**Kick-off memo: camera quadcopter with prop guards**

Our client is a consumer brand that sells flying toys to beginners aged 14 and up. It wants a ready-to-fly quadcopter with propeller guards and a camera in the nose that sends a live picture to a phone. We build it under contract, 100,000 a year.

**Size and flight**
- At most 430 mm across the guards and 115 mm high when standing.
- At most 100 g ready to fly.
- 0.11 h (6.6 minutes) of mixed flight at a mean draw of 11.5 W.
- Holds its height with the sticks released.
- The pilot can tell front from rear in the air.

**Use and abuse**
- Flown indoors and outdoors in dry weather, from -5 to 40 °C, in air that may be humid.
- At least 25 mm of clearance under the belly, for short grass.
- Survives a landing at 1 m/s on a single corner.
- A flat wall, met from any heading, must touch the guards and not the blades.
- A blocked rotor must stop all the motors within 0.1 s.

**What it must work with**
- The brand's 2.4 GHz handset, at 60 m outdoors.
- The brand's USB type A charging lead: 5 V in, one 3.7 V lithium cell out, through a two-pin BT2.0 connector. The battery comes out by hand for charging.
- Spare parts: the customer changes propellers, guards and whatever it lands on with nothing more than a small screwdriver.

**The maker**
The contractor is a toy moulder with hand assembly benches. Every side slide in a mould has to earn its place. There is no soldering on the final line, so soldered work arrives as finished sub-assemblies.

The handset, the charging lead and the packaging are separate projects.

---

**What the brief works out to**

I budget 88 g with the battery, about 77.5 g without it.
- Hover: 0.088 × 9.81 = 0.86 N, or 0.22 N a rotor.
- Hard landing: 1 m/s stopped in 5 mm is 100 m/s². With gravity, 0.088 × 110 = 10 N on one corner.
- Energy: 11.5 W × 0.11 h = 1.27 Wh.

**1. Large, slow propellers**

For a given thrust, hover power falls in proportion to propeller diameter. Small 65 mm propellers straight on the motors would need 137/65 = 2.1 times the power of 137 mm ones, which breaks the 11.5 W. Filling the 430 mm limit would allow about 152 mm and save a tenth, but longer arms and guards would eat into a mass margin of only 12 g. I take 137 mm.

The shafts stand 104.5 mm from the middle, so neighbours are 148 mm apart and their discs clear each other by 11 mm. Diagonal pairs turn the same way, so the torques cancel. Yellow propellers and green lights mark the front, black propellers and red lights the rear.

**2. A geared motor for each rotor**

I estimate 3.5 mN·m at 3,000 rpm for a hover. A 7 × 20 mm coreless motor gives 0.72 mN·m an ampere. Driving directly, it would need 4.9 A and lose 4.9² × 0.8 Ω = 19 W. One 62:9 spur stage (6.89:1, 90% efficient) cuts this to about 0.85 A and 0.6 W.

| Item | Needed | What the design gives |
|---|---|---|
| Motor, full throttle | 6 / (6.89 × 0.9) = 0.97 mN·m | 1.1 mN·m at 1.55 A |
| Gear teeth, rotor blocked | 9 / 12.4 = 0.73 N | 1.6 mm face, module 0.4: about 3 MPa |
| Shaft, 1.4 mm end, rotor blocked | 9 N·mm | 17 MPa in torsion, hardened 420 steel |
| Bronze bushes, full throttle | 0.6 N on the lower one | 0.6 / (1.5 × 2.5) = 0.16 MPa |

A blocked rotor, with its motor held to 2 A, sees 2 × 0.72 × 6.89 × 0.9 = 9 mN·m.

Thrust follows speed squared. At 3.7 V the rotor should reach 3,800 rpm, and (3,800/3,000)² = 1.6 times the weight.

Both gears are acetal. The mesh has 0.14 mm of tip clearance, and a nylon pair that swelled by 1% in humid air would use it up.

**3. One moulding holds the gear centres**

If the shells located motor and rotor, the scatter of two large, thin mouldings would land in the mesh. Instead a carrier in glass-filled PP holds the motor and both bushes, 14.2 mm apart. It presses onto two spigots of the lower shell, and two shell screws clamp it. The upper shell locates only the top of its bearing tube.

**4. The shells are the frame**

A separate frame under a loose canopy would carry two sets of walls. Two shells meeting at a seam make closed arms, about 18 mm wide and 15.5 mm high, which also house drives and wires. They are PP, an impact grade for frost, with 0.7 mm walls. ABS on this moulder's machines needs 0.9 mm. On some 28 g of shells, 0.9/0.7 × 1.05/0.90 adds 13 to 14 g and passes 100 g.

A stepped lip aligns the seam, and twelve screws close it from below.

**5. Guards only where a wall can reach**

Full rings of this radius, about 80 mm, would overlap at 148 mm shaft spacing. They aren't needed: a flat wall can face a rotor only up to 45° either side of its arm before the next guard meets it. Each rim therefore covers 61° each way, and at rest a wall stays at least 16 mm from the blades.

Three T-section spokes carry the rim. Two pegs and one screw hold each guard.

**6. Plug-in legs**

Legs moulded with the shell would scrap the whole shell when one broke. Four separate legs snap into sockets, with feet 100 mm apart. Their barbs are ramped, so a broken leg pulls out.

**7. A nose that sets itself**

Foam behind the camera presses it against the bezel, and the bezel against the nose wall, so no screw or adjustment is needed. The lens ring guides the barrel without touching the camera's shoulder.

**8. Battery and door**

A 400 mAh, 3.7 V cell holds 1.48 Wh, so the flight uses 85% of it. It slides into the belly from behind, with a foam pad on its front end. The door is also the tail cap. It hinges low, near the cell's line of push, and latches high, so a cell thrown backward puts little load on the latches. The connector draws 36 mm out on its lead to be unplugged.

**9. Boards and wires**

The flight board lies level in the middle, partly over the cell. It carries the inertial sensor, a pressure sensor under a foam cap for height hold, the radio with a 31 mm quarter-wave aerial, and the motor switches. A shunt reads motor current. Each motor is held to 2 A, and after 50 ms at that limit all four stop.

A start lock in the controller must keep the motors off at switch-on and after every landing or blocked-rotor stop, until the pilot holds both sticks down and outward for a second and then raises the throttle stick. The craft counts as landed when the throttle stick has been held down for a second and the sensors show no descent. The lock isn't in the model yet: there, shutting the throttle is enough to end a blocked-rotor stop.

Motor and light pairs run on opposite sides of each arm, in forks below the seam, which hold them down while the shell is closed. Motor, light, camera and switch plugs differ in series or pin count and can't be swapped between kinds.

**Making it**

- Shells, door, battery tray, guards, legs, propellers: injection moulded PP. Slides are limited to one for the lower shell's nose opening and two for each leg's groove and hollow.
- Carriers: moulded PP with 30% glass.
- Gears and drive collars: moulded acetal.
- Bezel and lens ring: moulded ABS. Light covers and canopy window: moulded polystyrene.
- Rotor shafts: cold headed, knurled, hardened, then ground where the bushes run.
- Flight and light boards: 0.6 mm FR4, reflow soldered.
- Bought: motors, bushes, cell, camera head, Wi-Fi video board, switch, connectors, foam pads and 23 screws.

**Assembly and service**

1. Build four drives: bushes, motor with pinion, wheel on shaft, then collar. A shim sets the end float.
2. Into the lower shell: light covers, light boards, drives, switch, video board, nose unit, door and tray.
3. Screw down the flight board, whose battery lead is already soldered. Plug in and press the wires into their forks.
4. Close the upper shell and drive twelve screws from below.
5. Snap in the legs, then screw on guards and propellers, matching each propeller's hand to its motor.
6. Slide in the cell, plug it in, calibrate and test fly.

**Check against the brief**

- Width 430 mm: met, 386 mm.
- Height 115 mm: met, 101 mm at the guards' tabs.
- Mass 100 g: met by estimate at 88 g, to be weighed with the strengthened guards.
- 0.11 h at 11.5 W: to be tested with the strengthened guards. The sum closes with a fresh cell, and an aged one will fall short, as a fresh one may at -5 °C. That needs a larger cell and bay within the 100 g, or the brand's word on whether the time is meant for a fresh, warm cell. I have yet to ask.
- Belly clearance 25 mm: met, 30 mm under the switch knob.
- Wall contact: met at rest, with 16 mm or more. Not met in a harder bump, and bumps are to be tested. I estimate that the rim's middle takes about 0.65 m/s before a spoke yields, and the side spokes are softer still, so a harder bump there can push the rim into a blade. Before release all three spokes, the side ones most, must be strengthened until they keep the rim off the blades in a bump, in few enough grams to keep both the 100 g and the 11.5 W. The 12 g margin can't all go there, as at 100 g the rotors would need (100/88)^1.5 = 1.21 times the power.
- Landing at 1 m/s on one corner: to be tested.
- Live picture, height hold, 60 m range, and flight from -5 to 40 °C in humid air: to be tested. The radio must first be matched to the protocol of the brand's handset.
- Blocked rotor, 0.1 s: set to 50 ms at 2 A, to be tested. Not met at low throttle: below a mean of 2 × 0.8 = 1.6 V a blocked motor never draws 2 A, so the controller needs a lower trip current there.
- Front and rear told apart: by colour and lights, to be tested at distance.
- Charging lead: one 3.7 V cell and a BT2.0 connector match it. Which half of the connector it carries, its polarity and its current have to be got from the brand.
- Battery out by hand: met, through a latched door that needs no tool.
- Spares with a small screwdriver: met for propellers and guards. The pull that frees a broken leg's stump is to be tested.
- No soldering on the final line: met, as long as motors, lights, switch, video board and cell arrive with their leads and plugs on.
- 100,000 a year: not shown. It takes 400,000 each of legs, guards and carriers, so mould cavities, cycle times and bench hours have to be worked out; the cycle times are not costed.

**Trade-offs and open hazards**

- The guards are light and flexible, and leave the inner sides of the discs open. A hand that reaches for the body can meet a turning blade there, so the start lock must keep the motors off at switch-on and after every landing or blocked-rotor stop until the pilot deliberately starts them. How surely it senses a landing is to be tested. The lock can't help a hand that catches the craft in the air, so the instructions forbid that. This hazard stays open: the guards must screen the inner sides too, or the brand must decide whether a warning is enough, which I have yet to ask. The model doesn't have the stronger spokes yet.
- Thrust margin shrinks to about 1.5 as the cell nears 3.5 V.
- The peak current of 8.4 A is close to the connector's 9 A.
- Nothing is sealed, so this is a dry-weather craft.

design.py (build123d, millimetres) builds the pieces and their assembly, and ends with product, the parts list, where each made piece names the folder of its shop programs. Its other words: bodies: what moves as one, the first standing still; joins: how the copies of a body hold; joints: a tree, each at 0 in the pose drawn; after: joints that move first; holds_by: the pair that keeps a setting, or hand, or load; loose: taken away before the rest moves; lifted: off the floor for this move; stops: copies that meet at the end of a range; couples: gears, screws, belts and cables; cables: drawn only; order: each copy with the way it comes from, and how far; show: about six seconds of the product at work; set: formed after fitting; comes_out: pulls right out; limbs: a latch, tab or flap that bends as part of its piece; yearly: how many are made in a year; spec: the ratings, loads, sizes and flows of such a product; lead: screwed in along its way; drives: what moves each axis; balances: it walks, flies, swims or balances. Part 1 of 2:

FILE: design.py
"""Camera quadcopter: a moulded X frame with four geared rotors, guards, legs and a nose camera."""

import functools
import math
from bisect import bisect
from itertools import accumulate

from build123d import *


def both_sides(points):
    return [(x, side * y) for x, y in points for side in (1, -1)]


# Shells and what lies in the fuselage have X toward the nose. What belongs to an arm has X along it, from the middle of the craft.
HEADING = -45
ARM_ANGLES = (45, 135, 225, 315)  # front left, rear left, rear right, front right
ROTOR_R = 104.5
SEAM = 55
WALL = 0.7
LIP_H, LIP_INSET, LIP_PLAY, LIP_BACK = 0.8, 0.38, 0.05, -39  # the stepped lip all round the seam
DRAFT, PIN_DRAFT, SHUT_DRAFT = 1, 0.7, 3
GATE_ROOM = 0.6  # for what is left of a gate

# Fuselage rows: x, half width, height from the seam or from the base given, fullness
NOSE, TAIL, NOSE_BLEND = 50, -45, 0.8
CANOPY = [(TAIL, 16.2, 12.5, 2.5), (-36, 18, 14.4, 2.5), (-22, 20.1, 17, 2.5), (-6, 21.1, 18.7, 2.5), (9, 21.2, 17.7, 2.45), (22, 20.8, 15.2, 2.4), (33, 19.6, 12.1, 2.5), (42, 17.3, 8.8, 2.75), (NOSE, 13.2, 5, 3)]
BELLY = [(x, half, deep, n) for (x, half, _, _), deep, n in zip(CANOPY, (11.5, 15, 17.5, 18.3, 18.4, 18.4, 18.2, 17.6, 16.2), (3.2, 3.2, 3.2, 3.2, 3.2, 3.3, 3.4, 3.5, 3.6))]
HUMP_BASE = 62
HUMP = [(-41, 11, 4.6, 2), (-33, 12.3, 8, 2), (-23, 13.6, 12, 2), (-13, 14.4, 15.2, 2), (-3, 14.7, 16.8, 2), (5, 14.5, 16.4, 2), (14, 14, 15.2, 2)]
HOOD_BASE = 58
HOOD = [(4, 11.9, 15.8, 7), (12, 11.9, 15, 7), (22, 11.9, 12.9, 7), (32, 11.9, 9.8, 7), (39, 11.8, 6.8, 6), (45, 11.4, 2.8, 4)]
SCOOP_FOOT, SCOOP_LEAN, SCOOP_BLEND = (10.4, 0, 73.2), 50, 1.5
WINDOW_HALF, WINDOW_HIGH, WINDOW_SUNK = 9, 6.6, 1.15
SCOOP_WALL, WINDOW_PINS, WINDOW_PIN_D, STAKE_D, STAKE_H = 1.7, both_sides([(7, 2.4)]), 1.3, 2.2, 0.45

# Battery and camera boxes under the belly
BOX_FRONT, BOX_STEP, BOX_HALF, BOX_FLOOR = 42.7, -4, 13.8, 31.5
BAY_HALF, BAY_FLOOR, BAY_KNEE, BAY_TAIL_Z = 13.3, 35.3, -36, 43
BOX_VENT_X, BOX_VENT_PITCH, BOX_VENTS, BOX_VENT = 11.5, 3.2, 5, (2, 21)  # cool the video module

# Arm and pod outlines: distance from the rotor shaft along the arm, half width
POD_TOP, ARM_FLOOR, CUP_FLOOR, DOME_TOP = 63, 47.5, 39.5, 66.5
ARM_PLAN = [(-90, 11.4), (-72, 10.2), (-57, 9.2), (-43, 8.8), (-30, 9.1), (-21, 10.3), (-14, 12.2), (-7.5, 14.3), (0, 15.4), (7, 14.4), (13, 11.2), (17.5, 6.2), (19.3, 0)]
CUP_PLANS = {
    CUP_FLOOR: [(-20.6, 0), (-19.6, 3.6), (-16.8, 6.3), (-13.4, 7.6), (-10.5, 9.9), (-6.1, 13.2), (0, 14.5), (6.1, 13.2), (11, 9.4), (13.7, 4.8), (14.5, 0)],
    47: [(-20.9, 0), (-19.9, 3.7), (-17, 6.5), (-13.6, 7.9), (-10.7, 10.1), (-6.2, 13.4), (0, 14.7), (6.4, 13.5), (12, 10.1), (15.8, 5.4), (17.1, 0)],
    54: [(-21.2, 0), (-20.2, 3.8), (-17.2, 6.7), (-13.8, 8.2), (-10.9, 10.3), (-6.3, 13.6), (0, 14.9), (6.7, 13.8), (12.6, 10.6), (17, 5.8), (18.6, 0)],
}
CUP_WINDOW_R, CUP_HOLE_D, CUP_SPOKE_W = (4.4, 12.6), 6.4, 2
ROOT_BLEND, CUP_BLEND = 2, 0.7
DOME_PLAN = [(-21.2, 0), (-19.5, 4.1), (-15.3, 5.8), (-11.5, 5.1), (-8, 4.7), (-4.4, 5.6), (0, 6.7), (4.7, 4.7), (6.7, 0)]
DOME_LEVELS = [(-1.5, 61.2), (-1.1, 62.3), (-0.55, 63.3), (-0.15, 64.4), (0, 65.4), (0.25, 66.15), (0.9, DOME_TOP)]  # inset, z
DOME_X, DOME_HOLE_R, DOME_HOLE_D = ROTOR_R - 15.3, 3.2, 1.4
ARM_VENT_X, ARM_VENT_Y, ARM_VENT_PITCH, ARM_VENT_LENGTHS = 57.4, 3.5, 3.6, (4.2, 3.9, 3.3, 2.4, 1.2)
UNDER_VENT_X, UNDER_VENT_Y = 54, 3.9
POD_VENTS = [(100.6, 8.7), (97.3, 7.7), (94, 7.5)]
VENT_W, VENT_SLANT = 1.15, 130
STUB_R, STUB_ANGLE, STUB_INNER_X, STUB_TIP = 13.3, 55, 85, 34.2
CUP_RIB = (ROTOR_R - 13.6, 7.6)

# Screws: pan-head thread formers, 1.4 mm
SCREW_D, PILOT_D, CLEAR_D, HEAD_D, HEAD_H, WELL_D = 1.4, 1.1, 1.55, 2.7, 1.15, 3
BOARD_SCREW_L, SHELL_SCREW_L, SHORT_SCREW_L = 6, 5, 4
BOSS_D, SPIGOT_D, EYE_D, EYE_OUTER_D = 3.4, 2.45, 2.4, 5.2
CHEEK_H, CHEEK_PLAY, CHEEK_FLARE = 0.9, 0.3, 10
HEAD_SEAT, EYE_Z, BOSS_FOOT = 51.5, 52.5, 53.5
STEM_SCREW_X = 79.5
POD_SCREW_X = 120
ARM_SCREWS = (STEM_SCREW_X, POD_SCREW_X)
BODY_SCREWS = both_sides([(40, 14.9), (-35, 15.2)])

# Guard
GUARD_X = 108.3  # centre of the root ring and of the rim
ROOT_R, ROOT_W, ROOT_ARC, GUARD_SEAT, ROOT_TOP = POD_SCREW_X - GUARD_X, 4, 96, 61, 63.2
GUARD_PEG_D, GUARD_PEG_L, GUARD_PEG_ANGLE = 1.8, 2.8, 86
ROOT_DIMPLE = (1.2, 1.4)  # over each peg: across, deep
RIM_R, RIM_W, RIM_END_W, RIM_T, RIM_DEEP = 79.6, 5.3, 2.3, 0.7, 1.8
RIM_PLANE = Plane((GUARD_X + RIM_R, 0, 83.4), x_dir=(1, 0, -0.07), z_dir=(0.07, 0, 1))  # the rim dips toward its middle
RIM_ARC, RIM_NECK_ARC, RIM_END_ARC, RIM_SLOTS, RIM_PIP = 40.5, 44, 61, (13.3, 30.3), 36.5
SPOKE_W, SPOKE_T, SPOKE_ROOT_T, SIDE_SPOKE_ROOT, SIDE_SPOKE_ANGLE = 5, 0.7, 1.7, (113.4, 11.2), 31.5
SPOKE_FOOT, SPOKE_LAP = 1.5, 1  # a spoke's foot: its length, and how much of that lies behind the spoke's start, in the root ring
KEEL_W, KEEL_TIP_W = 0.9, 0.6  # a rib under each spoke
KEEL_DEPTHS = [(0, 0.5), (0.05, 3), (0.7, 3), (0.85, 2.1), (1, 1.5)]  # share of its length, depth from the spoke's middle
MID_SPOKE = [(121.8, 61.6), (135, 59.4), (150, 57.6), (165, 57.2), (176, 59.8), (183.3, 66), (186.7, 74), (188.4, 83.2)]  # x, z
SIDE_SPOKE = [(0, 61.7), (14, 59.7), (29, 57.8), (43, 57.5), (53, 60.4), (59.3, 67), (62.4, 75), (64.4, 81), (66.8, 83.4), (70.8, 83.85)]  # along the spoke, z
TAB_TOP, TAB_X, TAB_W = 101, 192.2, 5.5
GUARD_SCREW_Z = 62

# Leg rows: z, inner x, outer x, half thickness
SOCKET_X, SOCKET_L, SOCKET_W, LEG_TOP = 41, 13, 5.6, 42.3
LEG = [(1.2, 68, 72.6, 1.9), (8, 65.6, 70.6, 1.95), (15, 62.2, 67.7, 2), (22, 57.2, 63.8, 2.1), (28, 51, 59.6, 2.15), (32, 44.2, 56.2, 2.2), (35.5, 38.2, 53, 2.2), (39, 35.8, 49.8, 2.2), (LEG_TOP, 35, 47, 2.2)]
FOOT_X, FOOT_D, GROOVE_Z = 71, 7.8, (4.5, 37.3)
GROOVE_DEPTHS = [(GROOVE_Z[0], 0.2), (10, 0.6), (15, 0.8), (30, 0.84), (GROOVE_Z[1], 0.82)]  # z, share of the leg's width
GROOVE_FLOOR_W, GROOVE_WALL = 2, 0.75
TENON_L, TENON_W, TENON_TOP, LEG_BARB = 10.3, 3.4, ARM_FLOOR + WALL + 1.7, (3, 0.35)

# Propeller: leading and trailing edge of a blade as radius, y, z
BLADE_TIP, BLADE_T = 68.5, 0.7
BLADE_ROWS = [(0, 7.4, 85.6, -7.4, 85.6), (7, 7.2, 86.9, -8, 82.6), (15, 7, 86.9, -14, 78.6), (40, 6.4, 85.4, -10.5, 79), (72, 5.5, 83.2, -6, 79.6)]
BLADE_CAMBER, BLADE_EDGE = 0.07, 0.6  # the bow as a share of the chord, the edges as a share of the thickness
HUB_D, HUB_FOOT, HUB_WELL_D, PROP_SCREW_Z = 6.4, 67.8, 4.3, 78
BLADE_ANGLES = (87.5, 5, 92, 4)

# Drive: one spur stage, 62 : 9
MODULE, WHEEL_TEETH, PINION_TEETH, SHIFT, ADDENDUM, BACKLASH = 0.4, 62, 9, 0.4, 0.9, 0.1
CENTRES = MODULE * (WHEEL_TEETH + PINION_TEETH) / 2
WHEEL_Z, WHEEL_W, WHEEL_HUB_D, WHEEL_HUB_FOOT = 40.9, 1.6, 3.2, 38.8
WHEEL_WEB, WHEEL_RIM_D, WHEEL_WINDOW_R, WHEEL_SPOKES, WHEEL_SPOKE_W = 0.8, 21.4, (3, 10.2), 6, 1.3
WHEEL_FOOT_D = 4.6  # the hub's lower end has room for the gate beside the shaft's head
PINION_Z, PINION_W = 40.6, 2.4
MOTOR_D, MOTOR_L, MOTOR_Z, MOTOR_SHAFT_D, MOTOR_SHAFT_L = 7, 20, 43.8, 1, 4  # 720 coreless motor
MOTOR_GRIP = 8
BUSH_BORE, BUSH_D, BUSH_L, BUSH_FLANGE_D, BUSH_FLANGE_H = 1.5, 3, 2, 4, 0.5
SHAFT_D, SHAFT_SEAT_D, SHAFT_END_D, SHAFT_TOP, SHAFT_HEAD_D, SHAFT_HEAD_H = BUSH_BORE - 0.03, 1.6, 1.4, 73, 2.4, 0.6
TUBE_D, TUBE_FOOT, TUBE_TOP, END_FLOAT = 4.3, 44.8, 66.2, 0.3
SLEEVE_BORE, SLEEVE_FOOT, FUNNEL_H = TUBE_D + 0.1, 64.3, 0.7  # holds the carrier's tube in the dome
MOTOR_X, CARRIER_WALL, WHEEL_HUB_TOP = ROTOR_R - CENTRES, 0.8, TUBE_FOOT - BUSH_FLANGE_H - END_FLOAT / 2
COLLAR_Z, COLLAR_D, COLLAR_KEY, COLLAR_TOP = TUBE_TOP + BUSH_FLANGE_H + END_FLOAT / 2, 3.1, (4.3, 3.5, 2.8), PROP_SCREW_Z - 1
SHAFT_SEAT_TOP, JOURNAL_TOP = WHEEL_HUB_TOP - 0.3, COLLAR_Z + 2.2
PINION_PRESS, BUSH_PRESS, MOTOR_PRESS, KNURL_PRESS, PEG_PRESS = 0.03, 0.03, 0.07, 0.08, 0.08  # interference of the press fits

# Nose
LENS_Z, BEZEL_W, BEZEL_H, BEZEL_R, BEZEL_FRONT = 49.6, 20.6, 17, 4, 51.2
BEZEL_BACK, BEZEL_WALL, BEZEL_EAR = 47.8, 1, (1.2, 8)
RING_D, RING_SUNK = 14.4, 0.8
RING_SLEEVE_D, CAMERA_W, CAMERA_L, CAMERA_X, BARREL_D = 9.2, 8, 3.6, 48.1, 7
RING_BACK = CAMERA_X + GATE_ROOM
CAMERA_PAD, CAMERA_PAD_SQUEEZE = (7, 6, 2), 0.6  # foam that presses camera and bezel against the nose wall

# Inside the fuselage and the arms
CELL, CELL_X, CELL_Z, CELL_OUT = (38, 20, 7.5), -17.5, 37.3, 48  # 752035 pouch cell with its protection board and 0.7 of room to swell
CELL_PAD, RAIL_Y, RAIL_X, LEAD_IN = (2, 16, 7), 6, -17.4, 30
BULKHEAD_X = CELL_X + CELL[0] / 2 + CELL_PAD[0]
HINGE, KNUCKLE_D, LUG_END = (-21, BAY_FLOOR), 2.2, 14.8
PEG_D, PEG_END, DOOR_HALF, DOOR_T, DOOR_CAP_T, DOOR_OPEN = 1.8, 13.3, 10.9, 0.8, 0.75, 173.5  # open, it lies on the camera box
LATCH_Z, LATCH_Y, LATCH_H, LATCH_T, LATCH_BEND, CATCH_X, BARB, BARB_ANGLE = 59.5, 13.2, 4, 1.05, 8, -38.6, 0.7, 55
DECK_Z, DECK = 45.5, (HINGE[0] - 1.5, 2.4, 10.9)  # back, front, half width
BOARD_Z, BOARD, BOARD_SCREWS, BOARD_POSTS = 47.8, (40, 31, 0.6), both_sides([(0, 13.2)]), both_sides([(18.4, 13.7), (-18.4, 13.7)])
BOARD_CORNER, BOARD_HOLE_D = 2, 1.6
PICOBLADE, JST_SH = (1.25, 3.2, 4.2, 5.7), (1, 2.9, 4.25, 6.3)  # pitch, width, height of the header and with its plug
MOTOR_PLUGS = [(10.75, 13), (-13.25, 13), (-10.75, -13), (13.25, -13)]
LIGHT_PLUGS = [(x + math.copysign(5.65, y), y) for x, y in MOTOR_PLUGS]
CAMERA_PLUG, SWITCH_PLUG = (17.6, 3.6), (17.6, -3.6)
BATTERY_PADS, AERIAL_PAD, BAROMETER = [(-15.4, -0.8), (-15.4, 2.4)], (13.8, -0.6), (9.2, 2.4)
AERIAL_D, AERIAL_L = 0.7, 31  # a quarter wave at 2.4 GHz
FOAM, FOAM_RECESS = (4.6, 4.6, 3), (3, 3, 1.5)  # a cap that stands clear of the BMP280 barometer's port
SOCKET, SOCKET_DEEP, PLUG_GRIP = (8, 6, 4.6), 4, 6  # BT2.0 battery connector
CONNECTOR_AT, CONNECTOR_OUT = (-33, 1, CELL_Z + CELL[2] + SOCKET[2] / 2), 36  # it lies loose on the cell, and its leads reach 24 behind the tail
LEAD_D, LEAD_GRIP_X = 1.4, -21.7  # 24 AWG
SWITCH_X, SWITCH, SWITCH_KNOB, SWITCH_TRAVEL = 35.5, (3.8, 8.6, 3.6), 1.5, 2  # SS12D00G2 slide switch
HOOK_BARB = 0.5
SWITCH_HOOKS = (Pos(SWITCH_X, 0), SWITCH[0], BOX_FLOOR + 0.3, BOX_FLOOR + WALL + SWITCH[2], 4.6)
VIDEO_X, VIDEO_Z, VIDEO, VIDEO_SCREW, VIDEO_PEG = 17.5, 36.4, (24, 20, 0.8), (7.8, -7.8), (27.2, 7.8)
LAMP_X, LAMP_WINDOW, LAMP_FLANGE, LOCATOR_D = 62.5, (12, 4.4), 0.85, 1.4
LAMP_BOARD, LAMP_PEGS, LAMP_PADS = (21.2, 4.6, 0.6), [(LAMP_X + way * 8.6, 0) for way in (1, -1)], both_sides([(58.4, 1.1)])
LAMP_TOP = 53.5
FORK_Y, FORK_TOP, WIRE_Z = 5, 53.5, 51.8  # forks that hold the wires down in the arms
MOTOR_FORKS, LIGHT_FORK, MOTOR_SLOT, LIGHT_SLOT = (76.5, 46), 46, 1.4, 1.1

TAN = math.tan(math.radians(DRAFT))


def polar(r, angle, x=0.0):
    return x + r * math.cos(math.radians(angle)), r * math.sin(math.radians(angle))


def between(rows, x):
    """The row at x, on smooth curves through the given rows."""
    rates = [[(v - u) / (b[0] - a[0]) for u, v in zip(a, b)] for a, b in zip(rows, rows[1:])]
    slopes = [rates[0], *([2 * p * q / (p + q) if p * q > 0 else 0 for p, q in zip(a, b)] for a, b in zip(rates, rates[1:])), rates[-1]]
    k = min(max(bisect([r[0] for r in rows], x) - 1, 0), len(rows) - 2)
    h = rows[k + 1][0] - rows[k][0]
    t = (x - rows[k][0]) / h
    return [(1 + 2 * t) * (1 - t) ** 2 * a + t * (1 - t) ** 2 * h * p + t * t * (3 - 2 * t) * b + t * t * (t - 1) * h * q for a, b, p, q in zip(rows[k], rows[k + 1], slopes[k], slopes[k + 1])]


def steps(first, last, count):
    return [first + (last - first) * k / count for k in range(count + 1)]


def quadrant(half, high, n, count):
    """Evenly spaced points and normals of a quarter superellipse that leaves its base with draft, from the side to the crown."""
    fine = [((half - 2 * TAN * high * math.sin(t) ** (2 / n)) * abs(math.cos(t)) ** (2 / n), high * math.sin(t) ** (2 / n)) for t in steps(0, math.pi / 2, 600)]
    run = [0, *accumulate(math.dist(a, b) for a, b in zip(fine, fine[1:]))]
    out = [(Vector(half, 0), Vector(1, 2 * TAN).normalized())]
    for s in steps(0, run[-1], count)[1:-1]:
        i = bisect(run, s) - 1
        a, b = Vector(*fine[i]), Vector(*fine[i + 1])
        out.append((a + (b - a) * ((s - run[i]) / (run[i + 1] - run[i])), Vector(b.Y - a.Y, a.X - b.X).normalized()))
    return [*out, (Vector(0, high), Vector(0, 1))]


def arch(rows, x, base, side, wall=0.0):
    """The section of a hull at x, above (side 1) or below (-1) its base, or of the room a wall inside it."""
    here, ahead = (quadrant(*between(rows, at)[1:], 9) for at in (x, x + 0.1))
    half = [p - n * wall * math.hypot(1, (q - p).dot(n) / 0.1) for (p, n), (q, _) in zip(here, ahead)]
    half[0] = Vector(half[0].X, 0)
    points = [Vector(x * (1 - p.Y * TAN / NOSE), way * p.X, base + side * p.Y) for way, ps in ((1, half), (-1, half[-2::-1])) for p in ps]
    step = (points[1] - points[0]).length
    ways = [Vector(-way * x * TAN / NOSE, -2 * TAN, way * side) * step for way in (1, -1)]
    return Wire([Edge.make_spline(points, ways, parameters=list(range(len(points))), scale=False), Edge.make_line(points[-1], points[0])])


def hull(rows, base, side, wall=0.0):
    """A half body along X. Its room stops a wall short of the front and runs out at the back."""
    return Solid.make_loft([arch(rows, x, base, side, wall) for x in steps(rows[0][0] - wall, rows[-1][0] - wall, 14)])


def contour(plan, inset, z):
    """A level outline round the rotor shaft, mirrored about the arm's axis and set in by inset; closed square if its first point is off the axis."""
    shut = plan[0][1] == 0
    through = [(ROTOR_R + x, y) for x, y in plan] + [(ROTOR_R + x, -y) for x, y in plan[-2::-1]]
    knots = [0, *accumulate(math.dist(a, b) ** 0.5 for a, b in zip(through, through[1:]))]
    line = Edge.make_spline(through, [(0, knots[1])] * 2 if shut else None, parameters=knots, scale=False)
    points = []
    for knot in steps(0, knots[-1], 2 * len(through) - 2):
        p, way = Vector(line.geom_adaptor().Value(knot)), Vector(line.geom_adaptor().DN(knot, 1)).normalized()
        points.append(Vector(p.X + inset * way.Y, p.Y - inset * way.X, z))
    if shut:
        middle, step = len(points) // 2, (points[1] - points[0]).length
        return Wire([Edge.make_spline(half, [(0, way * step), (0, -way * step)], parameters=list(range(middle + 1)), scale=False) for way, half in ((1, points[: middle + 1]), (-1, [*points[middle:-1], points[0]]))])
    for k in (0, -1):
        points[k] = Vector(through[0][0], points[k].Y, z)
    return Wire([Edge.make_spline(points, parameters=list(range(len(points)))), Edge.make_line(points[-1], points[0])])


def arm_half(reach, high, side, wall=0.0):
    """Half of an arm with its pod: the plan at the seam, rounded over to a flat crown."""
    profile = [p - n * wall for p, n in quadrant(reach + 0.8, high, 2.3, 11)[:-1]]
    rise = (high - wall) / profile[-1].Y
    return Solid.make_loft([contour(ARM_PLAN, reach + 0.8 - p.X, SEAM + side * p.Y * rise * bool(k)) for k, p in enumerate(profile)])


def cup(wall=0.0):
    body = Solid.make_loft([contour(plan, wall, z + wall * (z == CUP_FLOOR)) for z, plan in CUP_PLANS.items()])
    return body if wall else body.fillet(CUP_BLEND, body.edges().group_by(Axis.Z)[0])


def post(points, z0, z1, d, mode=Mode.ADD, draft=PIN_DRAFT):
    """Round posts or pins along Z, d across at z1 and growing toward z0 by the draft."""
    root = d + 2 * abs(z1 - z0) * math.tan(math.radians(draft))
    low, high = (root, d) if z0 < z1 else (d, root)
    with Locations([(x, y, (z0 + z1) / 2) for x, y in points]):
        if draft:
            Cone(low / 2, high / 2, abs(z1 - z0), mode=mode)
        else:
            Cylinder(d / 2, abs(z1 - z0), mode=mode)


def drafted(z0, z1, length, width, radius=0.0, draft=PIN_DRAFT):
    """A block along Z, length by width at z1 and growing toward z0 by the draft."""
    ends = []
    for z, more in ((z0, abs(z1 - z0) * math.tan(math.radians(draft))), (z1, 0)):
        outline = Wire.make_rect(length + 2 * more, width + 2 * more)
        outline = outline.fillet_2d(radius + more, outline.vertices()) if radius else outline
        ends.append(outline.translate((0, 0, z)))
    return Solid.make_loft(ends, ruled=True)


def rib(places, z0, z1, length, width, mode=Mode.ADD, radius=0.0, draft=PIN_DRAFT):
    """Ribs, pads or pockets along Z."""
    block = drafted(z0, z1, length, width, radius, draft)
    with Locations(list(places)):
        add(block, mode=mode)


def hooks(place, width, foot, top, length):
    """Two snap hooks that rise from foot and catch over the top of a part that wide in X. A window under them lets the mould form their barbs."""
    face, lean = width / 2 + 0.1, (top - foot) * math.tan(math.radians(PIN_DRAFT))
    hook = [(face + lean, foot), (face + WALL + 2 * lean, foot), (face + WALL, top + 1.4), (face, top + 1.4), (face - HOOK_BARB, top + 0.4), (face - HOOK_BARB, top + 0.1), (face, top + 0.1)]
    with BuildPart() as pair:
        for side in (1, -1):
            with BuildSketch(Plane.XZ):
                Polygon(*[(side * x, z) for x, z in hook[::side]], align=None)
            extrude(amount=length / 2, both=True)
    return [place * solid for solid in pair.solids()]


def hook_window(place, width, foot, top, length):
    """Its ends lean more than its sides, as steel shuts on steel there."""
    high = top + 0.1 - (foot - 2)
    side, end = (2 * high * math.tan(math.radians(angle)) for angle in (PIN_DRAFT, SHUT_DRAFT))
    return place * Solid.make_loft([Wire.make_rect(width + 0.2 + side, length + end).translate((0, 0, foot - 2)), Wire.make_rect(width + 0.2, length).translate((0, 0, top + 0.1))], ruled=True)


def on_arms(*shapes):
    return [shape.rotate(Axis.Z, angle) for angle in ARM_ANGLES for shape in shapes]


def scoop_plane(depth=0.0):
    """The sloping front of the canopy's hump: x across the craft, y up the slope."""
    out = polar(1, SCOOP_LEAN)
    return Plane(SCOOP_FOOT, x_dir=(0, 1, 0), z_dir=(out[0], 0, out[1])).offset(-depth)


def hump(wall=0.0):
    body = hull(HUMP, HUMP_BASE, 1, wall).split(scoop_plane(SCOOP_WALL if wall else 0), Keep.BOTTOM)
    if wall:
        return body
    body = body.split(Plane.XY.offset(HUMP_BASE + 2))
    return body.fillet(SCOOP_BLEND, [e for e in body.edges() if abs(scoop_plane().to_local_coords(e @ 0.5).Z) < 0.01 and (e @ 0.5).Z > SCOOP_FOOT[2]])


def window_face(play=0.0):
    """The crescent in the front of the hump."""
    with BuildSketch(scoop_plane()) as crescent:
        with BuildLine():
            half = WINDOW_HALF - play
            ThreePointArc((-half, play - 0.3), (0, play + 0.4), (half, play - 0.3))
            Line((half, play - 0.3), (half, 0.5))
            ThreePointArc((half, 0.5), (0, WINDOW_HIGH - play), (-half, 0.5))
            Line((-half, 0.5), (-half, play - 0.3))
        make_face()
    return crescent.sketch


def window_seat():
    """The crescent's seat, which runs on past both horns to clear the gate."""
    with BuildSketch(scoop_plane()) as seat:
        add(scoop_plane().to_local_coords(window_face().face()))
        with Locations([(side * (WINDOW_HALF - 0.1), 0.1) for side in (1, -1)]):
            RectangleRounded(2 * GATE_ROOM, 1.3, 0.3)
    return seat.sketch


def root_ring(width, z):
    """The plan of the guard's root ring, which is also its seat on the pod."""
    with BuildSketch(Plane.XY.offset(z)) as ring:
        SlotArc(Edge.make_three_point_arc(*(polar(ROOT_R, a, GUARD_X) for a in (-ROOT_ARC, 0, ROOT_ARC))), width)
    return ring.sketch


GUARD_PEGS = both_sides([polar(ROOT_R, GUARD_PEG_ANGLE, GUARD_X)])


def frame_half(rows, arm, side):
    """Half of the fuselage with its four arms, blended at their roots."""
    with BuildPart() as frame:
        add(hull(rows, SEAM, side))
        fillet([e for e in edges() if e.center().X > NOSE - 1 and abs(e.center().Z - SEAM) > 1], NOSE_BLEND)
        add(on_arms(arm))
        fillet([e for e in edges() if e.geom_type != GeomType.LINE and 1 < side * (e.center().Z - SEAM) < 9 and 15 < abs(e.center().Y) < 22 and abs(e.center().X) < 38], ROOT_BLEND)
    return frame.part


def seam_plan(inset):
    """The outline of both shells at the seam, set in; it stops short of the open tail."""
    side = []
    for x in steps(LIP_BACK + 2 * inset, NOSE - inset, 24):
        half, ahead = between(CANOPY, x)[1], between(CANOPY, x + 0.1)[1]
        side.append((x, half - inset * math.hypot(1, (ahead - half) / 0.1)))
    with BuildSketch() as plan:
        with BuildLine():
            left, right = (Spline([(x, way * y) for x, y in side]) for way in (1, -1))
            Line(left @ 0, right @ 0)
            Line(left @ 1, right @ 1)
        make_face()
        add(on_arms(Face(contour(ARM_PLAN, inset, 0))))
    return plan.sketch.translate((0, 0, SEAM))


def arm_vents(x, y):
    return [(x + k * ARM_VENT_PITCH, y, length) for k, length in enumerate(ARM_VENT_LENGTHS)]


def vent_slots(vents, outside, inside):
    """Slanted slots on both sides of an arm, from the x and y of their inner ends."""
    return [Location((x, side * y), side * VENT_SLANT) * Pos(length / 2, 0) * drafted(outside, inside, length + VENT_W, VENT_W, 0.45) for x, y, length in vents for side in (1, -1)]


def pod_cutters():
    """What the cavity forms in the top of an arm: the guard's seat and peg holes, the carrier's pilot hole, and the vents."""
    with BuildPart() as cutters:
        extrude(root_ring(ROOT_W + 0.3, GUARD_SEAT), amount=4)
        post(GUARD_PEGS, GUARD_SEAT + 1, GUARD_SEAT - GUARD_PEG_L - 1, GUARD_PEG_D, draft=0)
        post([(ROTOR_R, 0)], DOME_TOP + 1, POD_TOP, SLEEVE_BORE, draft=0)
        post([polar(DOME_HOLE_R, a, DOME_X) for a in range(45, 360, 45)], DOME_TOP + 1, POD_TOP, DOME_HOLE_D)
    vents = arm_vents(ARM_VENT_X, ARM_VENT_Y) + [(x, y, 2.2) for x, y in POD_VENTS]
    return [*cutters.solids(), *vent_slots(vents, POD_TOP + 1, SEAM + 1.5)]


def around(points):
    """Points of one arm, on all four."""
    return [polar(math.hypot(x, y), angle + math.degrees(math.atan2(y, x))) for angle in ARM_ANGLES for x, y in points]


SHELL_SCREWS = around([(x, 0) for x in ARM_SCREWS]) + BODY_SCREWS


def bosses(top):
    """The upper shell's bosses from their feet, below the seam, to that height; each faces the wall that it is tied to."""
    with BuildPart() as pillars:
        with Locations([Rot(0, 0, angle) * Pos(x, 0) for angle in ARM_ANGLES for x in ARM_SCREWS] + [Location((x, y), math.copysign(90, y)) for x, y in BODY_SCREWS]):
            post([(0, 0)], top, BOSS_FOOT, BOSS_D)
        # Posts that keep the light boards on their pegs
        post(around([(LAMP_X, 0)]), top, LAMP_TOP, 1.2)
    return pillars.solids()


def nose_opening(side):
    """The part of the bezel's opening on one side of the seam."""
    with BuildPart() as opening:
        with BuildSketch(Plane.YZ.offset(NOSE - 3)):
            with Locations((0, LENS_Z + (side < 0) * 3)):
                RectangleRounded(BEZEL_W + 0.2, BEZEL_H + 0.2 + (side < 0) * 6, BEZEL_R - 0.7 * (side > 0))
        extrude(amount=3.8)
        split(bisect_by=Plane.XY.offset(SEAM), keep=Keep.TOP if side > 0 else Keep.BOTTOM)
    return opening.part


@functools.cache
def upper_skin():
    """The outside of the upper shell, with the vents and seats that the cavity forms."""
    with BuildPart() as skin:
        add(frame_half(CANOPY, arm_half(7, POD_TOP - SEAM, 1), 1))
        add(hull(HOOD, HOOD_BASE, 1))
        add(hump())
        extrude(window_seat().translate((0, 0, 1)), amount=WINDOW_SUNK + 1, dir=(0, 0, -1), mode=Mode.SUBTRACT)
        post(WINDOW_PINS, 80, 69, WINDOW_PIN_D + 0.15, Mode.SUBTRACT, 0)
        add(on_arms(Solid.make_loft([contour(DOME_PLAN, inset, z) for inset, z in DOME_LEVELS])))
        add(on_arms(*pod_cutters()), clean=False, mode=Mode.SUBTRACT)
    return skin.part


@functools.cache
def upper_room():
    """The hollow of the upper shell, less its bosses and ribs."""
    with BuildPart() as arm:
        add(arm_half(7, POD_TOP - SEAM, 1, WALL))
        add(Solid.make_loft([contour(DOME_PLAN, inset + WALL, z) for inset, z in ((-1, 60.5), (-0.45, 62.6), (-0.1, 64.2), (0.1, DOME_TOP - WALL))]))
        extrude(root_ring(ROOT_W + 0.3 + 2 * WALL, GUARD_SEAT - WALL), amount=4, mode=Mode.SUBTRACT)
        post(GUARD_PEGS, GUARD_SEAT, GUARD_SEAT - GUARD_PEG_L, GUARD_PEG_D + 2 * WALL, Mode.SUBTRACT)
        rib([(POD_SCREW_X + 3, 0)], POD_TOP, SEAM, 4, 2.6, Mode.SUBTRACT)
        # A post that bears on the motor's end cap
        post([(DOME_X, 0)], DOME_TOP, MOTOR_Z + MOTOR_L, 1.2, Mode.SUBTRACT)
        # A sleeve with a funnel, which finds and holds the top of the carrier's tube
        post([(ROTOR_R, 0)], DOME_TOP, SLEEVE_FOOT, SLEEVE_BORE + 2 * WALL, Mode.SUBTRACT)
        post([(ROTOR_R, 0)], SLEEVE_FOOT, SLEEVE_FOOT + FUNNEL_H + 0.1, SLEEVE_BORE - 0.1, draft=LEAD_IN)
    with BuildPart() as room:
        add(hull(CANOPY, SEAM, 1, WALL))
        add(hull(HOOD, HOOD_BASE, 1, WALL))
        add(hump(WALL + 0.05))
        add(on_arms(arm.part))
        add(nose_opening(1))
        # The rebate for the lower shell's lip
        extrude(seam_plan(LIP_INSET - LIP_PLAY), amount=LIP_H + 0.1, dir=(0, 0, 1))
        add(bosses(70), mode=Mode.SUBTRACT)
        rib([(x, y + math.copysign(3, y)) for x, y in BODY_SCREWS], 70, SEAM + LIP_H + 0.2, 2.6, 4, Mode.SUBTRACT)
        # Catches of the battery door
        rib(both_sides([(CATCH_X - WALL / 2, LATCH_Y + 3.1)]), 70, SEAM + LIP_H + 0.2, WALL, 6, Mode.SUBTRACT)
    return room.part


def boss_pilots():
    """Pilot holes, cored up to the wall; those at the pod tips run through, and take the guard's screw from above."""
    with BuildPart() as pilots:
        post(around([(STEM_SCREW_X, 0)]) + BODY_SCREWS[2:], BOSS_FOOT, POD_TOP - WALL - 0.1, PILOT_D - 0.2)
        post(BODY_SCREWS[:2], BOSS_FOOT, SEAM + 5, PILOT_D - 0.15)
        post(around([(POD_SCREW_X, 0)]), BOSS_FOOT, GUARD_SEAT, PILOT_D - 0.15)
    return pilots.solids()


def make_upper_shell():
    with BuildPart() as shell:
        add(upper_skin(), clean=False)
        add(upper_room(), clean=False, mode=Mode.SUBTRACT)
        add(bosses(SEAM), clean=False)
        add(boss_pilots(), clean=False, mode=Mode.SUBTRACT)
    return shell.part


def window_pins(d, first, last):
    """Upright rounds between two depths under the scoop's face."""
    with BuildPart() as pins:
        post(WINDOW_PINS, 80, 69, d, draft=0)
        split(bisect_by=scoop_plane(first), keep=Keep.BOTTOM)
        split(bisect_by=scoop_plane(last), keep=Keep.TOP)
    return pins.solids()


def make_canopy_window(staked=True):
    """Its two pins are heat-staked inside the shell; as moulded they are longer by the volume of their heads."""
    with BuildPart() as window:
        extrude(window_face(0.1), amount=WINDOW_SUNK, dir=(0, 0, -1))
        add(window_pins(WINDOW_PIN_D, 0.4, SCOOP_WALL + STAKE_H * (1 if staked else (STAKE_D / WINDOW_PIN_D) ** 2)))
        if staked:
            add(window_pins(STAKE_D, SCOOP_WALL, SCOOP_WALL + STAKE_H))
    return window.part


def belly_boxes(wall=0.0):
    """The camera box and, behind it, the battery bay that rises to the tail."""
    with BuildPart() as boxes:
        rib([((BOX_FRONT + BOX_STEP) / 2, 0)], 44, BOX_FLOOR + wall, BOX_FRONT - BOX_STEP - 2 * wall, 2 * (BOX_HALF - wall), radius=1.6 - wall, draft=DRAFT)
    with BuildPart() as bay:
        rib([((TAIL + 0.6 + BOX_STEP + 4) / 2 - wall, 0)], 47, BAY_FLOOR + wall, BOX_STEP + 4 - TAIL - 0.6 + 2 * wall, 2 * (BAY_HALF - wall), draft=DRAFT)
        slope = Vector(BAY_TAIL_Z - BAY_FLOOR, 0, BAY_KNEE - TAIL)
        split(bisect_by=Plane((BAY_KNEE, 0, BAY_FLOOR), z_dir=slope).offset(wall))
    return [boxes.part, bay.part]


def arm_fittings():
    """What hangs under an arm: the pod's cup with its ribs and landing tabs, and the leg's socket."""
    with BuildPart() as arm:
        add(cup())
        post(both_sides([CUP_RIB]), ARM_FLOOR + 3, CUP_FLOOR + 0.3, 2.2)
        rib([(SOCKET_X, 0)], ARM_FLOOR + 0.5, LEG_TOP, SOCKET_L, SOCKET_W, radius=1.4, draft=DRAFT)
        stubs = [(polar(STUB_R, a, ROTOR_R), a) for a in (STUB_ANGLE, -STUB_ANGLE)] + [((STUB_INNER_X, 0), 0)]
        add([Location(at, turn) * stub() for at, turn in stubs])
    return arm.solids()


def arm_cutters():
    """What the cavity forms under an arm: the mortise, the light's window, the vents and the spoked floor of the cup."""
    with BuildPart() as cutters:
        with BuildSketch(Plane.XY.offset(CUP_FLOOR - 1)):
            with Locations((ROTOR_R, 0)):
                Circle(CUP_WINDOW_R[1])
                Circle(CUP_WINDOW_R[0], mode=Mode.SUBTRACT)
                with PolarLocations(CUP_WINDOW_R[1] / 2 + 1, 3, 60):
                    Rectangle(CUP_WINDOW_R[1], CUP_SPOKE_W, mode=Mode.SUBTRACT)
                Circle(CUP_HOLE_D / 2)
            with Locations((MOTOR_X - 1.1, 0)):
                Circle(2.1)
        extrude(amount=1 + WALL + 0.3)
        rib([(SOCKET_X, 0)], LEG_TOP - 1, TENON_TOP, TENON_L, TENON_W)
        rib([(LAMP_X, 0)], ARM_FLOOR - 1, ARM_FLOOR + 2, *LAMP_WINDOW, radius=2, draft=0)
    return [*cutters.solids(), *vent_slots(arm_vents(UNDER_VENT_X, UNDER_VENT_Y), ARM_FLOOR - 1, SEAM - 1.5)]


@functools.cache
def stub():
    """A thin landing tab under the rim of a pod."""
    with BuildPart() as tab:
        with BuildSketch(Plane.YZ):
            Polygon((-1.9, STUB_TIP), (1.9, STUB_TIP), (2.8, CUP_FLOOR + 0.4), (-2.8, CUP_FLOOR + 0.4), align=None)
            fillet(vertices().group_by(Axis.Y)[0], 1.6)
        extrude(amount=1, both=True)
        rib([(0, 0)], CUP_FLOOR + 1, STUB_TIP - 1, 0.9, 8, Mode.INTERSECT, draft=DRAFT)
    return tab.part


def hinge_slot(width, first, last):
    """A U about the door's hinge, open upward, from y = first to last on both sides."""
    with BuildPart() as slots:
        for y in (first, -last):
            with BuildSketch(Plane.XZ.offset(-y)):
                with Locations(HINGE):
                    Circle(width / 2)
                    Trapezoid(width + 14 * math.tan(math.radians(PIN_DRAFT)), 7, 90 - PIN_DRAFT, rotation=180, align=(Align.CENTER, Align.MAX))
            extrude(amount=first - last)
    return slots.solids()


@functools.cache
def lower_skin():
    """The outside of the lower shell, with the wells and windows that the cavity forms."""
    with BuildPart() as holes:
        post(SHELL_SCREWS, BOX_FLOOR - 1, HEAD_SEAT, WELL_D)
        post(SHELL_SCREWS, HEAD_SEAT, BOSS_FOOT + 0.5, CLEAR_D, draft=0)
        add(hook_window(*SWITCH_HOOKS))
        rib([(BOX_VENT_X + k * BOX_VENT_PITCH, 0) for k in range(BOX_VENTS)], BOX_FLOOR - 1, BOX_FLOOR + 2 * WALL, *BOX_VENT, radius=0.8)
        gap = HINGE[0] + KNUCKLE_D / 2 + 0.2
        rib([((gap + TAIL - 2) / 2, 0)], BOX_FLOOR, 46, gap - TAIL + 2, 2 * DOOR_HALF + 0.4, draft=0)
    with BuildPart() as skin:
        add(frame_half(BELLY, arm_half(5.4, SEAM - ARM_FLOOR, -1), -1))
        add(belly_boxes())
        add(hinge_slot(PEG_D + 0.2 + 2 * WALL, DOOR_HALF + 0.2, LUG_END))
        add(on_arms(*arm_fittings()))
        add([*holes.solids(), *on_arms(*arm_cutters())], clean=False, mode=Mode.SUBTRACT)
    return skin.part


def screw_tubes(points):
    """The tube round a screw's well. The eye that it clamps is pressed on its spigot, and so stays there while the shells are closed."""
    post(points, BOX_FLOOR, EYE_Z, WELL_D + 2 * WALL, Mode.SUBTRACT)
    post(points, EYE_Z, BOSS_FOOT - 0.25, SPIGOT_D, Mode.SUBTRACT, 0)
    post(points, BOSS_FOOT - 0.25, BOSS_FOOT - 0.05, SPIGOT_D - 0.3, Mode.SUBTRACT, LEAD_IN)


def wire_fork(x, side, slot):
    """A post and a rib of the arm's wall; a pair of wires is pushed down between them."""
    for offset, width in ((-slot / 2 - 0.45, 0.9), (slot / 2 + 2.5, 5)):
        rib([(x, side * (FORK_Y + offset))], ARM_FLOOR, FORK_TOP, WALL, width, Mode.SUBTRACT)


def cell_rails():
    """Two rails under the cell, ramped at the mouth of the bay."""
    mouth = HINGE[0] + KNUCKLE_D / 2 + 0.3
    with BuildPart() as rails:
        rib(both_sides([((mouth + BULKHEAD_X + 0.3) / 2, RAIL_Y)]), BOX_FLOOR, CELL_Z, BULKHEAD_X + 0.3 - mouth, WALL)
        split(bisect_by=Plane((RAIL_X, 0, CELL_Z), x_dir=(0, 1, 0), z_dir=Vector(0, 0, 1).rotate(Axis.Y, -LEAD_IN)), keep=Keep.BOTTOM)
    return rails.solids()


@functools.cache
def lower_room():
    """The hollow of the lower shell, less its bosses and ribs."""
    with BuildPart() as arm:
        add(arm_half(5.4, SEAM - ARM_FLOOR, -1, WALL))
        add(cup(WALL))
        screw_tubes([(x, 0) for x in ARM_SCREWS])
        rib([(POD_SCREW_X + 3, 0)], 44, EYE_Z - 0.3, 3, 2.6, Mode.SUBTRACT)
        # The light board is pressed on two shouldered pegs
        post(LAMP_PEGS, ARM_FLOOR, LAMP_TOP - LAMP_BOARD[2], LOCATOR_D + 0.7, Mode.SUBTRACT)
        post(LAMP_PEGS, LAMP_TOP - LAMP_BOARD[2], LAMP_TOP + 0.2, LOCATOR_D + PEG_PRESS, Mode.SUBTRACT, 0)
        post(LAMP_PEGS, LAMP_TOP + 0.2, LAMP_TOP + 0.6, LOCATOR_D - 0.4, Mode.SUBTRACT, LEAD_IN)
        for x in MOTOR_FORKS:
            wire_fork(x, 1, MOTOR_SLOT)
        wire_fork(LIGHT_FORK, -1, LIGHT_SLOT)
    with BuildPart() as room:
        add(hull(BELLY, SEAM, -1, WALL))
        add(belly_boxes(WALL))
        add(hinge_slot(PEG_D + 0.2, DOOR_HALF - 0.5, PEG_END + 0.3))
        add(nose_opening(-1))
        # Sockets for the upper shell's bosses at nose and tail
        post(BODY_SCREWS, BOX_FLOOR, SEAM - 0.3, WELL_D + 2 * WALL + 0.5, Mode.SUBTRACT)
        post(BODY_SCREWS, SEAM, BOSS_FOOT, BOSS_D + 0.2, draft=0)
        post(BODY_SCREWS, SEAM - 0.25, SEAM - 0.6, BOSS_D + 0.1, draft=LEAD_IN)
        # The camera's cradle, which keeps it level, two ribs behind its pad and two behind the bezel's ears
        behind = CAMERA_X - CAMERA_L - CAMERA_PAD[2] + CAMERA_PAD_SQUEEZE
        rib(both_sides([(behind + 1.4, 3)]), BOX_FLOOR, LENS_Z - CAMERA_W / 2 - 0.05, 3.2, WALL - 0.15, Mode.SUBTRACT)
        rib(both_sides([(behind - 0.6, 3)]), BOX_FLOOR, LENS_Z + CAMERA_PAD[1] / 2, 1.2, WALL, Mode.SUBTRACT)
        rib(both_sides([(BEZEL_BACK - 0.55, BEZEL_W / 2 + 2.8)]), 36, SEAM - 1, WALL, 5, Mode.SUBTRACT)
        # The cell's rails, its flared side guides and the bulkhead in front of it
        add(cell_rails(), mode=Mode.SUBTRACT)
        rib([Location((-1.6, side * (CELL[1] / 2 + 2.25)), -side * LEAD_IN) for side in (1, -1)], BOX_FLOOR, CELL_Z + CELL[2] - 2, 4.6, 1.4, Mode.SUBTRACT)
        rib([(BULKHEAD_X + 0.3, 0)], BOX_FLOOR, CELL_Z + CELL[2], 0.6, 42, Mode.SUBTRACT)
        # Posts of the two boards
        post(BOARD_SCREWS, BOX_FLOOR, DECK_Z, BOSS_D - 0.4, Mode.SUBTRACT)
        post(BOARD_SCREWS, DECK_Z, DECK_Z - 4.2, PILOT_D - 0.1)
        post(BOARD_POSTS, BOX_FLOOR, BOARD_Z, 1.5, Mode.SUBTRACT)
        post([VIDEO_SCREW], BOX_FLOOR, VIDEO_Z, BOSS_D - 0.4, Mode.SUBTRACT)
        post([VIDEO_SCREW], VIDEO_Z, BOX_FLOOR + WALL, PILOT_D - 0.1)
        rib([VIDEO_PEG], BOX_FLOOR, VIDEO_Z, LOCATOR_D, 3, Mode.SUBTRACT)
        post([VIDEO_PEG], VIDEO_Z, VIDEO_Z + 1.4, LOCATOR_D - 0.1, Mode.SUBTRACT, 0)
        # Pocket of the switch
        add([*hooks(*SWITCH_HOOKS), hook_window(*SWITCH_HOOKS)], mode=Mode.SUBTRACT)
        rib(both_sides([(SWITCH_X, (SWITCH[1] + WALL) / 2 + 0.1)]), BOX_FLOOR, BOX_FLOOR + WALL + 2, 2, WALL, Mode.SUBTRACT, draft=0)
        add(on_arms(arm.part))
    return room.part


@functools.cache
def seam_lip():
    """The inner half of the lower shell's wall, which stands up into the upper shell."""
    with BuildPart() as lip:
        extrude(seam_plan(LIP_INSET).cut(*lower_room().faces().group_by(Axis.Z)[-1]), amount=LIP_H, dir=(0, 0, 1))
    return lip.solids()


def make_lower_shell():
    with BuildPart() as shell:
        add(lower_skin(), clean=False)
        add(lower_room(), clean=False, mode=Mode.SUBTRACT)
        add(seam_lip(), clean=False)
    return shell.part


def spoke_strip(path):
    """The side view of a spoke: a strip about a path of (x, z) points, whose upper face rises toward the root."""
    line = Edge.make_spline([(x, 0, z) for x, z in path])
    sides = [[line @ t + (line % t).cross(Vector(0, way * SPOKE_T / 2 + (way > 0) * (SPOKE_ROOT_T - SPOKE_T) * (1 - t) ** 12, 0)) for t in steps(0, 1, 30)] for way in (1, -1)]
    return Face(Wire([Edge.make_spline(sides[0]), Edge.make_line(sides[0][-1], sides[1][-1]), Edge.make_spline(sides[1][::-1]), Edge.make_line(sides[1][0], sides[0][0])]))


def spoke_keel(path):
    """The rib that makes a T of a spoke, from its root into the rim."""
    line = Edge.make_spline([(x, 0, z) for x, z in path])
    sections = []
    for share in (*steps(0, 0.1, 4), *steps(0.1, 1, 18)[1:]):
        at, under = line @ (0.998 * share), (line % (0.998 * share)).cross(Vector(0, -1, 0))
        tip = at + under * between(KEEL_DEPTHS, share)[1]
        sections.append(Wire.make_polygon([p + Vector(0, y / 2, 0) for p, y in ((at, KEEL_W), (tip, KEEL_TIP_W), (tip, -KEEL_TIP_W), (at, -KEEL_W))]))
    return Solid.make_loft(sections)


SIDE_SPOKES = [Location((SIDE_SPOKE_ROOT[0], side * SIDE_SPOKE_ROOT[1]), side * SIDE_SPOKE_ANGLE) for side in (1, -1)]

def rim_band(inner, width, arc):
    with BuildSketch(RIM_PLANE) as band:
        with BuildLine():
            a = CenterArc((-RIM_R, 0), inner, -arc, 2 * arc)
            b = CenterArc((-RIM_R, 0), inner + width, -arc, 2 * arc)
            Line(a @ 0, b @ 0)
            Line(a @ 1, b @ 1)
        make_face()
    return band.sketch


def guard_rim():
    """An angle section, wide between the spokes and round at its ends."""
    with BuildPart() as rim:
        with BuildSketch(RIM_PLANE):
            with BuildLine():
                for radius, arc in ((RIM_R, RIM_END_ARC), (RIM_R + RIM_W, RIM_ARC)):
                    CenterArc((-RIM_R, 0), radius, -arc, 2 * arc)
                for side in (1, -1):
                    horn = CenterArc((-RIM_R, 0), RIM_R + RIM_END_W, side * RIM_NECK_ARC, side * (RIM_END_ARC - RIM_NECK_ARC))
                    Line(polar(RIM_R + RIM_W, side * RIM_ARC, -RIM_R), horn @ 0)
                    TangentArc(horn @ 1, polar(RIM_R, side * RIM_END_ARC, -RIM_R), tangent=horn % 1)
            make_face()
            fillet([v for v in vertices() if abs(v.Y) < polar(RIM_R, RIM_END_ARC - 2)[1]], 3)
        extrude(amount=RIM_DEEP, dir=(0, 0, -1))
        extrude(rim_band(RIM_R + RIM_T, RIM_W, RIM_END_ARC + 2).translate((0, 0, -RIM_T)), amount=RIM_DEEP, dir=(0, 0, -1), mode=Mode.SUBTRACT)
    return rim.part


def make_guard():
    ring_top = ROOT_TOP - 0.2
    with BuildPart() as guard:
        # Root ring, and under it two pegs that are pressed into the pod and hold the side spokes
        extrude(root_ring(ROOT_W - 0.6, GUARD_SEAT), amount=ring_top - GUARD_SEAT)
        post([(POD_SCREW_X, 0)], GUARD_SEAT, ROOT_TOP, ROOT_W + 0.2, draft=0)
        post(GUARD_PEGS, GUARD_SEAT, GUARD_SEAT - GUARD_PEG_L, GUARD_PEG_D + PEG_PRESS, draft=0)
        chamfer(edges().group_by(Axis.Z)[0], 0.3)
        post(GUARD_PEGS, ROOT_TOP, ROOT_TOP - ROOT_DIMPLE[1], ROOT_DIMPLE[0], Mode.SUBTRACT)
        # Spokes of T section, each on a foot that joins its whole width to the ring
        feet = [start * Pos(SPOKE_FOOT / 2 - SPOKE_LAP, 0) for start in (Pos(MID_SPOKE[0][0], 0), *SIDE_SPOKES)]
        rib(feet, GUARD_SEAT, ring_top, SPOKE_FOOT, SPOKE_W, draft=0)
        extrude(spoke_strip(MID_SPOKE), amount=SPOKE_W / 2, both=True)
        add(spoke_keel(MID_SPOKE))
        for place in SIDE_SPOKES:
            extrude(spoke_strip(SIDE_SPOKE).moved(place), amount=SPOKE_W / 2, both=True)
            add(spoke_keel(SIDE_SPOKE).moved(place))
        # Rim, with four slots and two pips
        add(guard_rim())
        middle = RIM_R + RIM_W / 2 + 0.2
        with BuildSketch(RIM_PLANE.offset(0.5)):
            with Locations([Location(polar(middle, a, -RIM_R), a + 90) for angle in RIM_SLOTS for a in (angle, -angle)]):
                Ellipse(3, 1.1)
        extrude(amount=RIM_DEEP, dir=(0, 0, -1), mode=Mode.SUBTRACT)
        with Locations(RIM_PLANE):
            post(both_sides([polar(middle, RIM_PIP, -RIM_R)]), 0, 0.6, 1.8, draft=45)
        # Upright tab: a channel, open toward the rotor; its back thickens toward the foot, for draft on both faces
        with BuildSketch(RIM_PLANE):
            with Locations((RIM_W - 1.5, 0)):
                RectangleRounded(2.8, TAB_W + 0.4, 0.4)
        with BuildSketch(Plane.XY.offset(TAB_TOP)):
            with Locations((TAB_X, 0)):
                RectangleRounded(1.4, TAB_W, 0.4)
        loft()
        for plane, back, width in ((RIM_PLANE.offset(0.3), RIM_W - 0.5, TAB_W - 1.6), (Plane.XY.offset(TAB_TOP), TAB_X + 0.7, TAB_W - 1.4)):
            with BuildSketch(plane):
                with Locations((back - 0.8, 0)):
                    Rectangle(3, width, align=(Align.MAX, Align.CENTER))
        loft(mode=Mode.SUBTRACT)
        # Sunk screw
        post([(POD_SCREW_X, 0)], ROOT_TOP + 1, GUARD_SCREW_Z, WELL_D - 0.15, Mode.SUBTRACT, 0)
        post([(POD_SCREW_X, 0)], ROOT_TOP, GUARD_SEAT, CLEAR_D, Mode.SUBTRACT, 0)
    return guard.part


def leg_section(z):
    _, inner, outer, half = between(LEG, z)
    quarter = [p for p, _ in quadrant((outer - inner) / 2, half, 3.5, 5)]
    ring = [(p.X, p.Y) for p in quarter] + [(-p.X, p.Y) for p in quarter[-2::-1]]
    step = math.dist(*ring[:2])
    return Wire([Edge.make_spline([((inner + outer) / 2 + way * x, way * y, z) for x, y in ring], [(-0.1 * way, way * step), (-0.1 * way, -way * step)], parameters=list(range(len(ring))), scale=False) for way in (1, -1)])


@functools.cache
def leg_groove():
    """The groove down the outer face of a leg; it cores the leg out, and grows shallow at the foot."""
    sections = []
    for z in steps(*GROOVE_Z, 12):
        deep = between(GROOVE_DEPTHS, z)[1]
        _, inner, outer, half = between(LEG, z)
        floor = outer - deep * (outer - inner)
        sections.append(Wire.make_polygon([(floor, -GROOVE_FLOOR_W / 2, z), (outer + 1, GROOVE_WALL - half, z), (outer + 1, half - GROOVE_WALL, z), (floor, GROOVE_FLOOR_W / 2, z)]))
    return Solid.make_loft(sections)


def leg_hollow():
    """The core in the tenon and the root of a leg."""
    return drafted(TENON_TOP + 1, LEG_TOP - 4.1, TENON_L - 1.8, TENON_W - 1.7, 0.3).translate((SOCKET_X, 0, 0))


def make_leg():
    with BuildPart() as leg:
        add(Solid.make_loft([leg_section(z) for z in steps(LEG[0][0], LEG_TOP, 16)]))
        with BuildSketch(Plane.XZ):
            Polygon((FOOT_X, 0), (FOOT_X + 2, 0), (FOOT_X + FOOT_D / 2, 0.1), (FOOT_X + FOOT_D / 2, 0.8), (FOOT_X + 1.2, 2.6), (FOOT_X, 2.6), align=None)
        revolve(axis=Axis((FOOT_X, 0, 0), (0, 0, 1)))
        rib([(SOCKET_X, 0)], LEG_TOP, TENON_TOP, TENON_L, TENON_W)
        chamfer(edges().group_by(Axis.Z)[-1], 0.2)
        # Barbs on the tenon's thin walls catch on the arm's floor; they are ramped so that a broken leg pulls out
        half, floor = TENON_W / 2, ARM_FLOOR + WALL
        barb = [(half - 0.1, floor - 0.1), (half + LEG_BARB[1], floor + LEG_BARB[1]), (half - 0.1, TENON_TOP - 0.2)]
        with BuildSketch(Plane.YZ.offset(SOCKET_X)):
            Polygon(*barb, *[(-y, z) for y, z in barb[::-1]], align=None)
        extrude(amount=LEG_BARB[0] / 2, both=True)
        add([leg_groove(), leg_hollow()], mode=Mode.SUBTRACT)
    return leg.part


def blade_height(x, y, depth):
    """The height of the blades' upper face (depth 0), lower face (1) or a face between."""
    x, y = (x, y) if x >= 0 else (-x, -y)
    _, lead, lead_z, trail, trail_z = between([(-BLADE_ROWS[1][0], -BLADE_ROWS[1][3], BLADE_ROWS[1][4], -BLADE_ROWS[1][1], BLADE_ROWS[1][2]), *BLADE_ROWS], x)
    t = (y - trail) / (lead - trail)
    bow = 4 * t * (1 - t) if 0 <= t <= 1 else 2 * math.tanh(2 * min(t, 1 - t))
    slope = (lead_z - trail_z) / (lead - trail)
    fullness = 1 - (1 - BLADE_EDGE) * min(1, abs(2 * t - 1)) ** 6
    return trail_z + (lead_z - trail_z) * t + BLADE_CAMBER * (lead - trail) * bow - depth * BLADE_T * math.hypot(1, slope) * fullness


@functools.cache
def under_blades(depth):
    """All that lies under that face of the blades."""
    sections = []
    for x in steps(-72, 72, 36):
        points = [(x, y, blade_height(x, y, depth)) for y in steps(-18, 18, 12)]
        corners = [points[-1], (x, 18, 50), (x, -18, 50), points[0]]
        sections.append(Wire([Edge.make_spline(points, parameters=list(range(13))), *(Edge.make_line(a, b) for a, b in zip(corners, corners[1:]))]))
    return Solid.make_loft(sections)


def drive_key(play=0.0):
    """The two flats by which the collar drives the propeller."""
    with BuildSketch(Plane.XY.offset(COLLAR_Z)) as key:
        Circle((COLLAR_KEY[0] + play) / 2)
        Rectangle(COLLAR_KEY[1] + play, HUB_D, mode=Mode.INTERSECT)
    return key.sketch


@functools.cache
def make_propeller_ccw():
    with BuildPart() as prop:
        with BuildSketch(Plane.XY.offset(HUB_FOOT)):
            _, neck, widest, *_ = BLADE_ROWS
            _, lead, _, trail, _ = between(BLADE_ROWS, BLADE_TIP)
            blade = [(neck[0] - 1.5, neck[3] + 0.5), (widest[0], widest[3]), (BLADE_TIP, trail), (BLADE_TIP, lead)]
            Polygon(*blade, *[(-x, -y) for x, y in blade], align=None)
            fillet([v for v in vertices() if abs(v.X) > 60 and v.X * v.Y < 0], 5)
            fillet([v for v in vertices() if abs(v.X) > 60 and v.X * v.Y > 0], 3)
            fillet([v for v in vertices() if abs(v.X) < 10], 6)
        extrude(amount=25)
        add(under_blades(0), mode=Mode.INTERSECT)
        add(under_blades(1), mode=Mode.SUBTRACT)
        add(propeller_hub())
        post([(0, 0)], PROP_SCREW_Z + 10, PROP_SCREW_Z, HUB_WELL_D, Mode.SUBTRACT)
        post([(0, 0)], HUB_FOOT, PROP_SCREW_Z, CLEAR_D, Mode.SUBTRACT, 0)
        post([(0, 0)], HUB_FOOT, COLLAR_TOP, COLLAR_D + 0.15, Mode.SUBTRACT)
        extrude(drive_key(0.2), amount=COLLAR_KEY[2] + 0.2, mode=Mode.SUBTRACT)
        # The hub is cored out beside the collar
        rib([(0, 0)], HUB_FOOT, COLLAR_TOP - 1.2, COLLAR_D - 0.4, COLLAR_KEY[0] - 0.1, Mode.SUBTRACT, 1.3)
    return prop.part


def propeller_hub():
    with BuildPart() as hub:
        post([(0, 0)], PROP_SCREW_Z + 10, HUB_FOOT, HUB_D)
        add(under_blades(0.5), mode=Mode.INTERSECT)
    return hub.part


def make_propeller_cw():
    with BuildPart() as prop:
        add(mirror(make_propeller_ccw(), Plane.XZ, mode=Mode.PRIVATE))
    return prop.part


def gear_outline(teeth, shift, first=0.0):
    """Involute teeth of 20 degrees; the first tooth's middle lies at that angle."""
    pitch = MODULE * teeth / 2
    base, tip, root = pitch * math.cos(math.radians(20)), pitch + MODULE * (ADDENDUM + shift), pitch - MODULE * (1.25 - shift)

    def involute(r):
        a = math.acos(min(base / r, 1))
        return math.tan(a) - a

    thick = MODULE * (math.pi / 2 + 2 * shift * math.tan(math.radians(20))) - BACKLASH / 2
    flank = [(r, math.degrees(thick / 2 / pitch + involute(pitch) - involute(r))) for r in steps(max(root, base), tip, 2)]
    edges = []
    for k in range(teeth):
        middle = first + 360 * k / teeth
        up, down = ([polar(r, middle + way * a) for r, a in flank[::-way]] for way in (-1, 1))
        edges += [Edge.make_three_point_arc(*up), Edge.make_line(up[-1], down[0]), Edge.make_three_point_arc(*down)]
        gap = [polar(root, middle + flank[0][1]), polar(root, middle + 360 / teeth - flank[0][1])]
        gap = [down[-1], *gap, polar(base, middle + 360 / teeth - flank[0][1])] if root < base else gap
        edges += [Edge.make_line(a, b) for a, b in zip(gap, gap[1:])]
    return Face(Wire(edges))
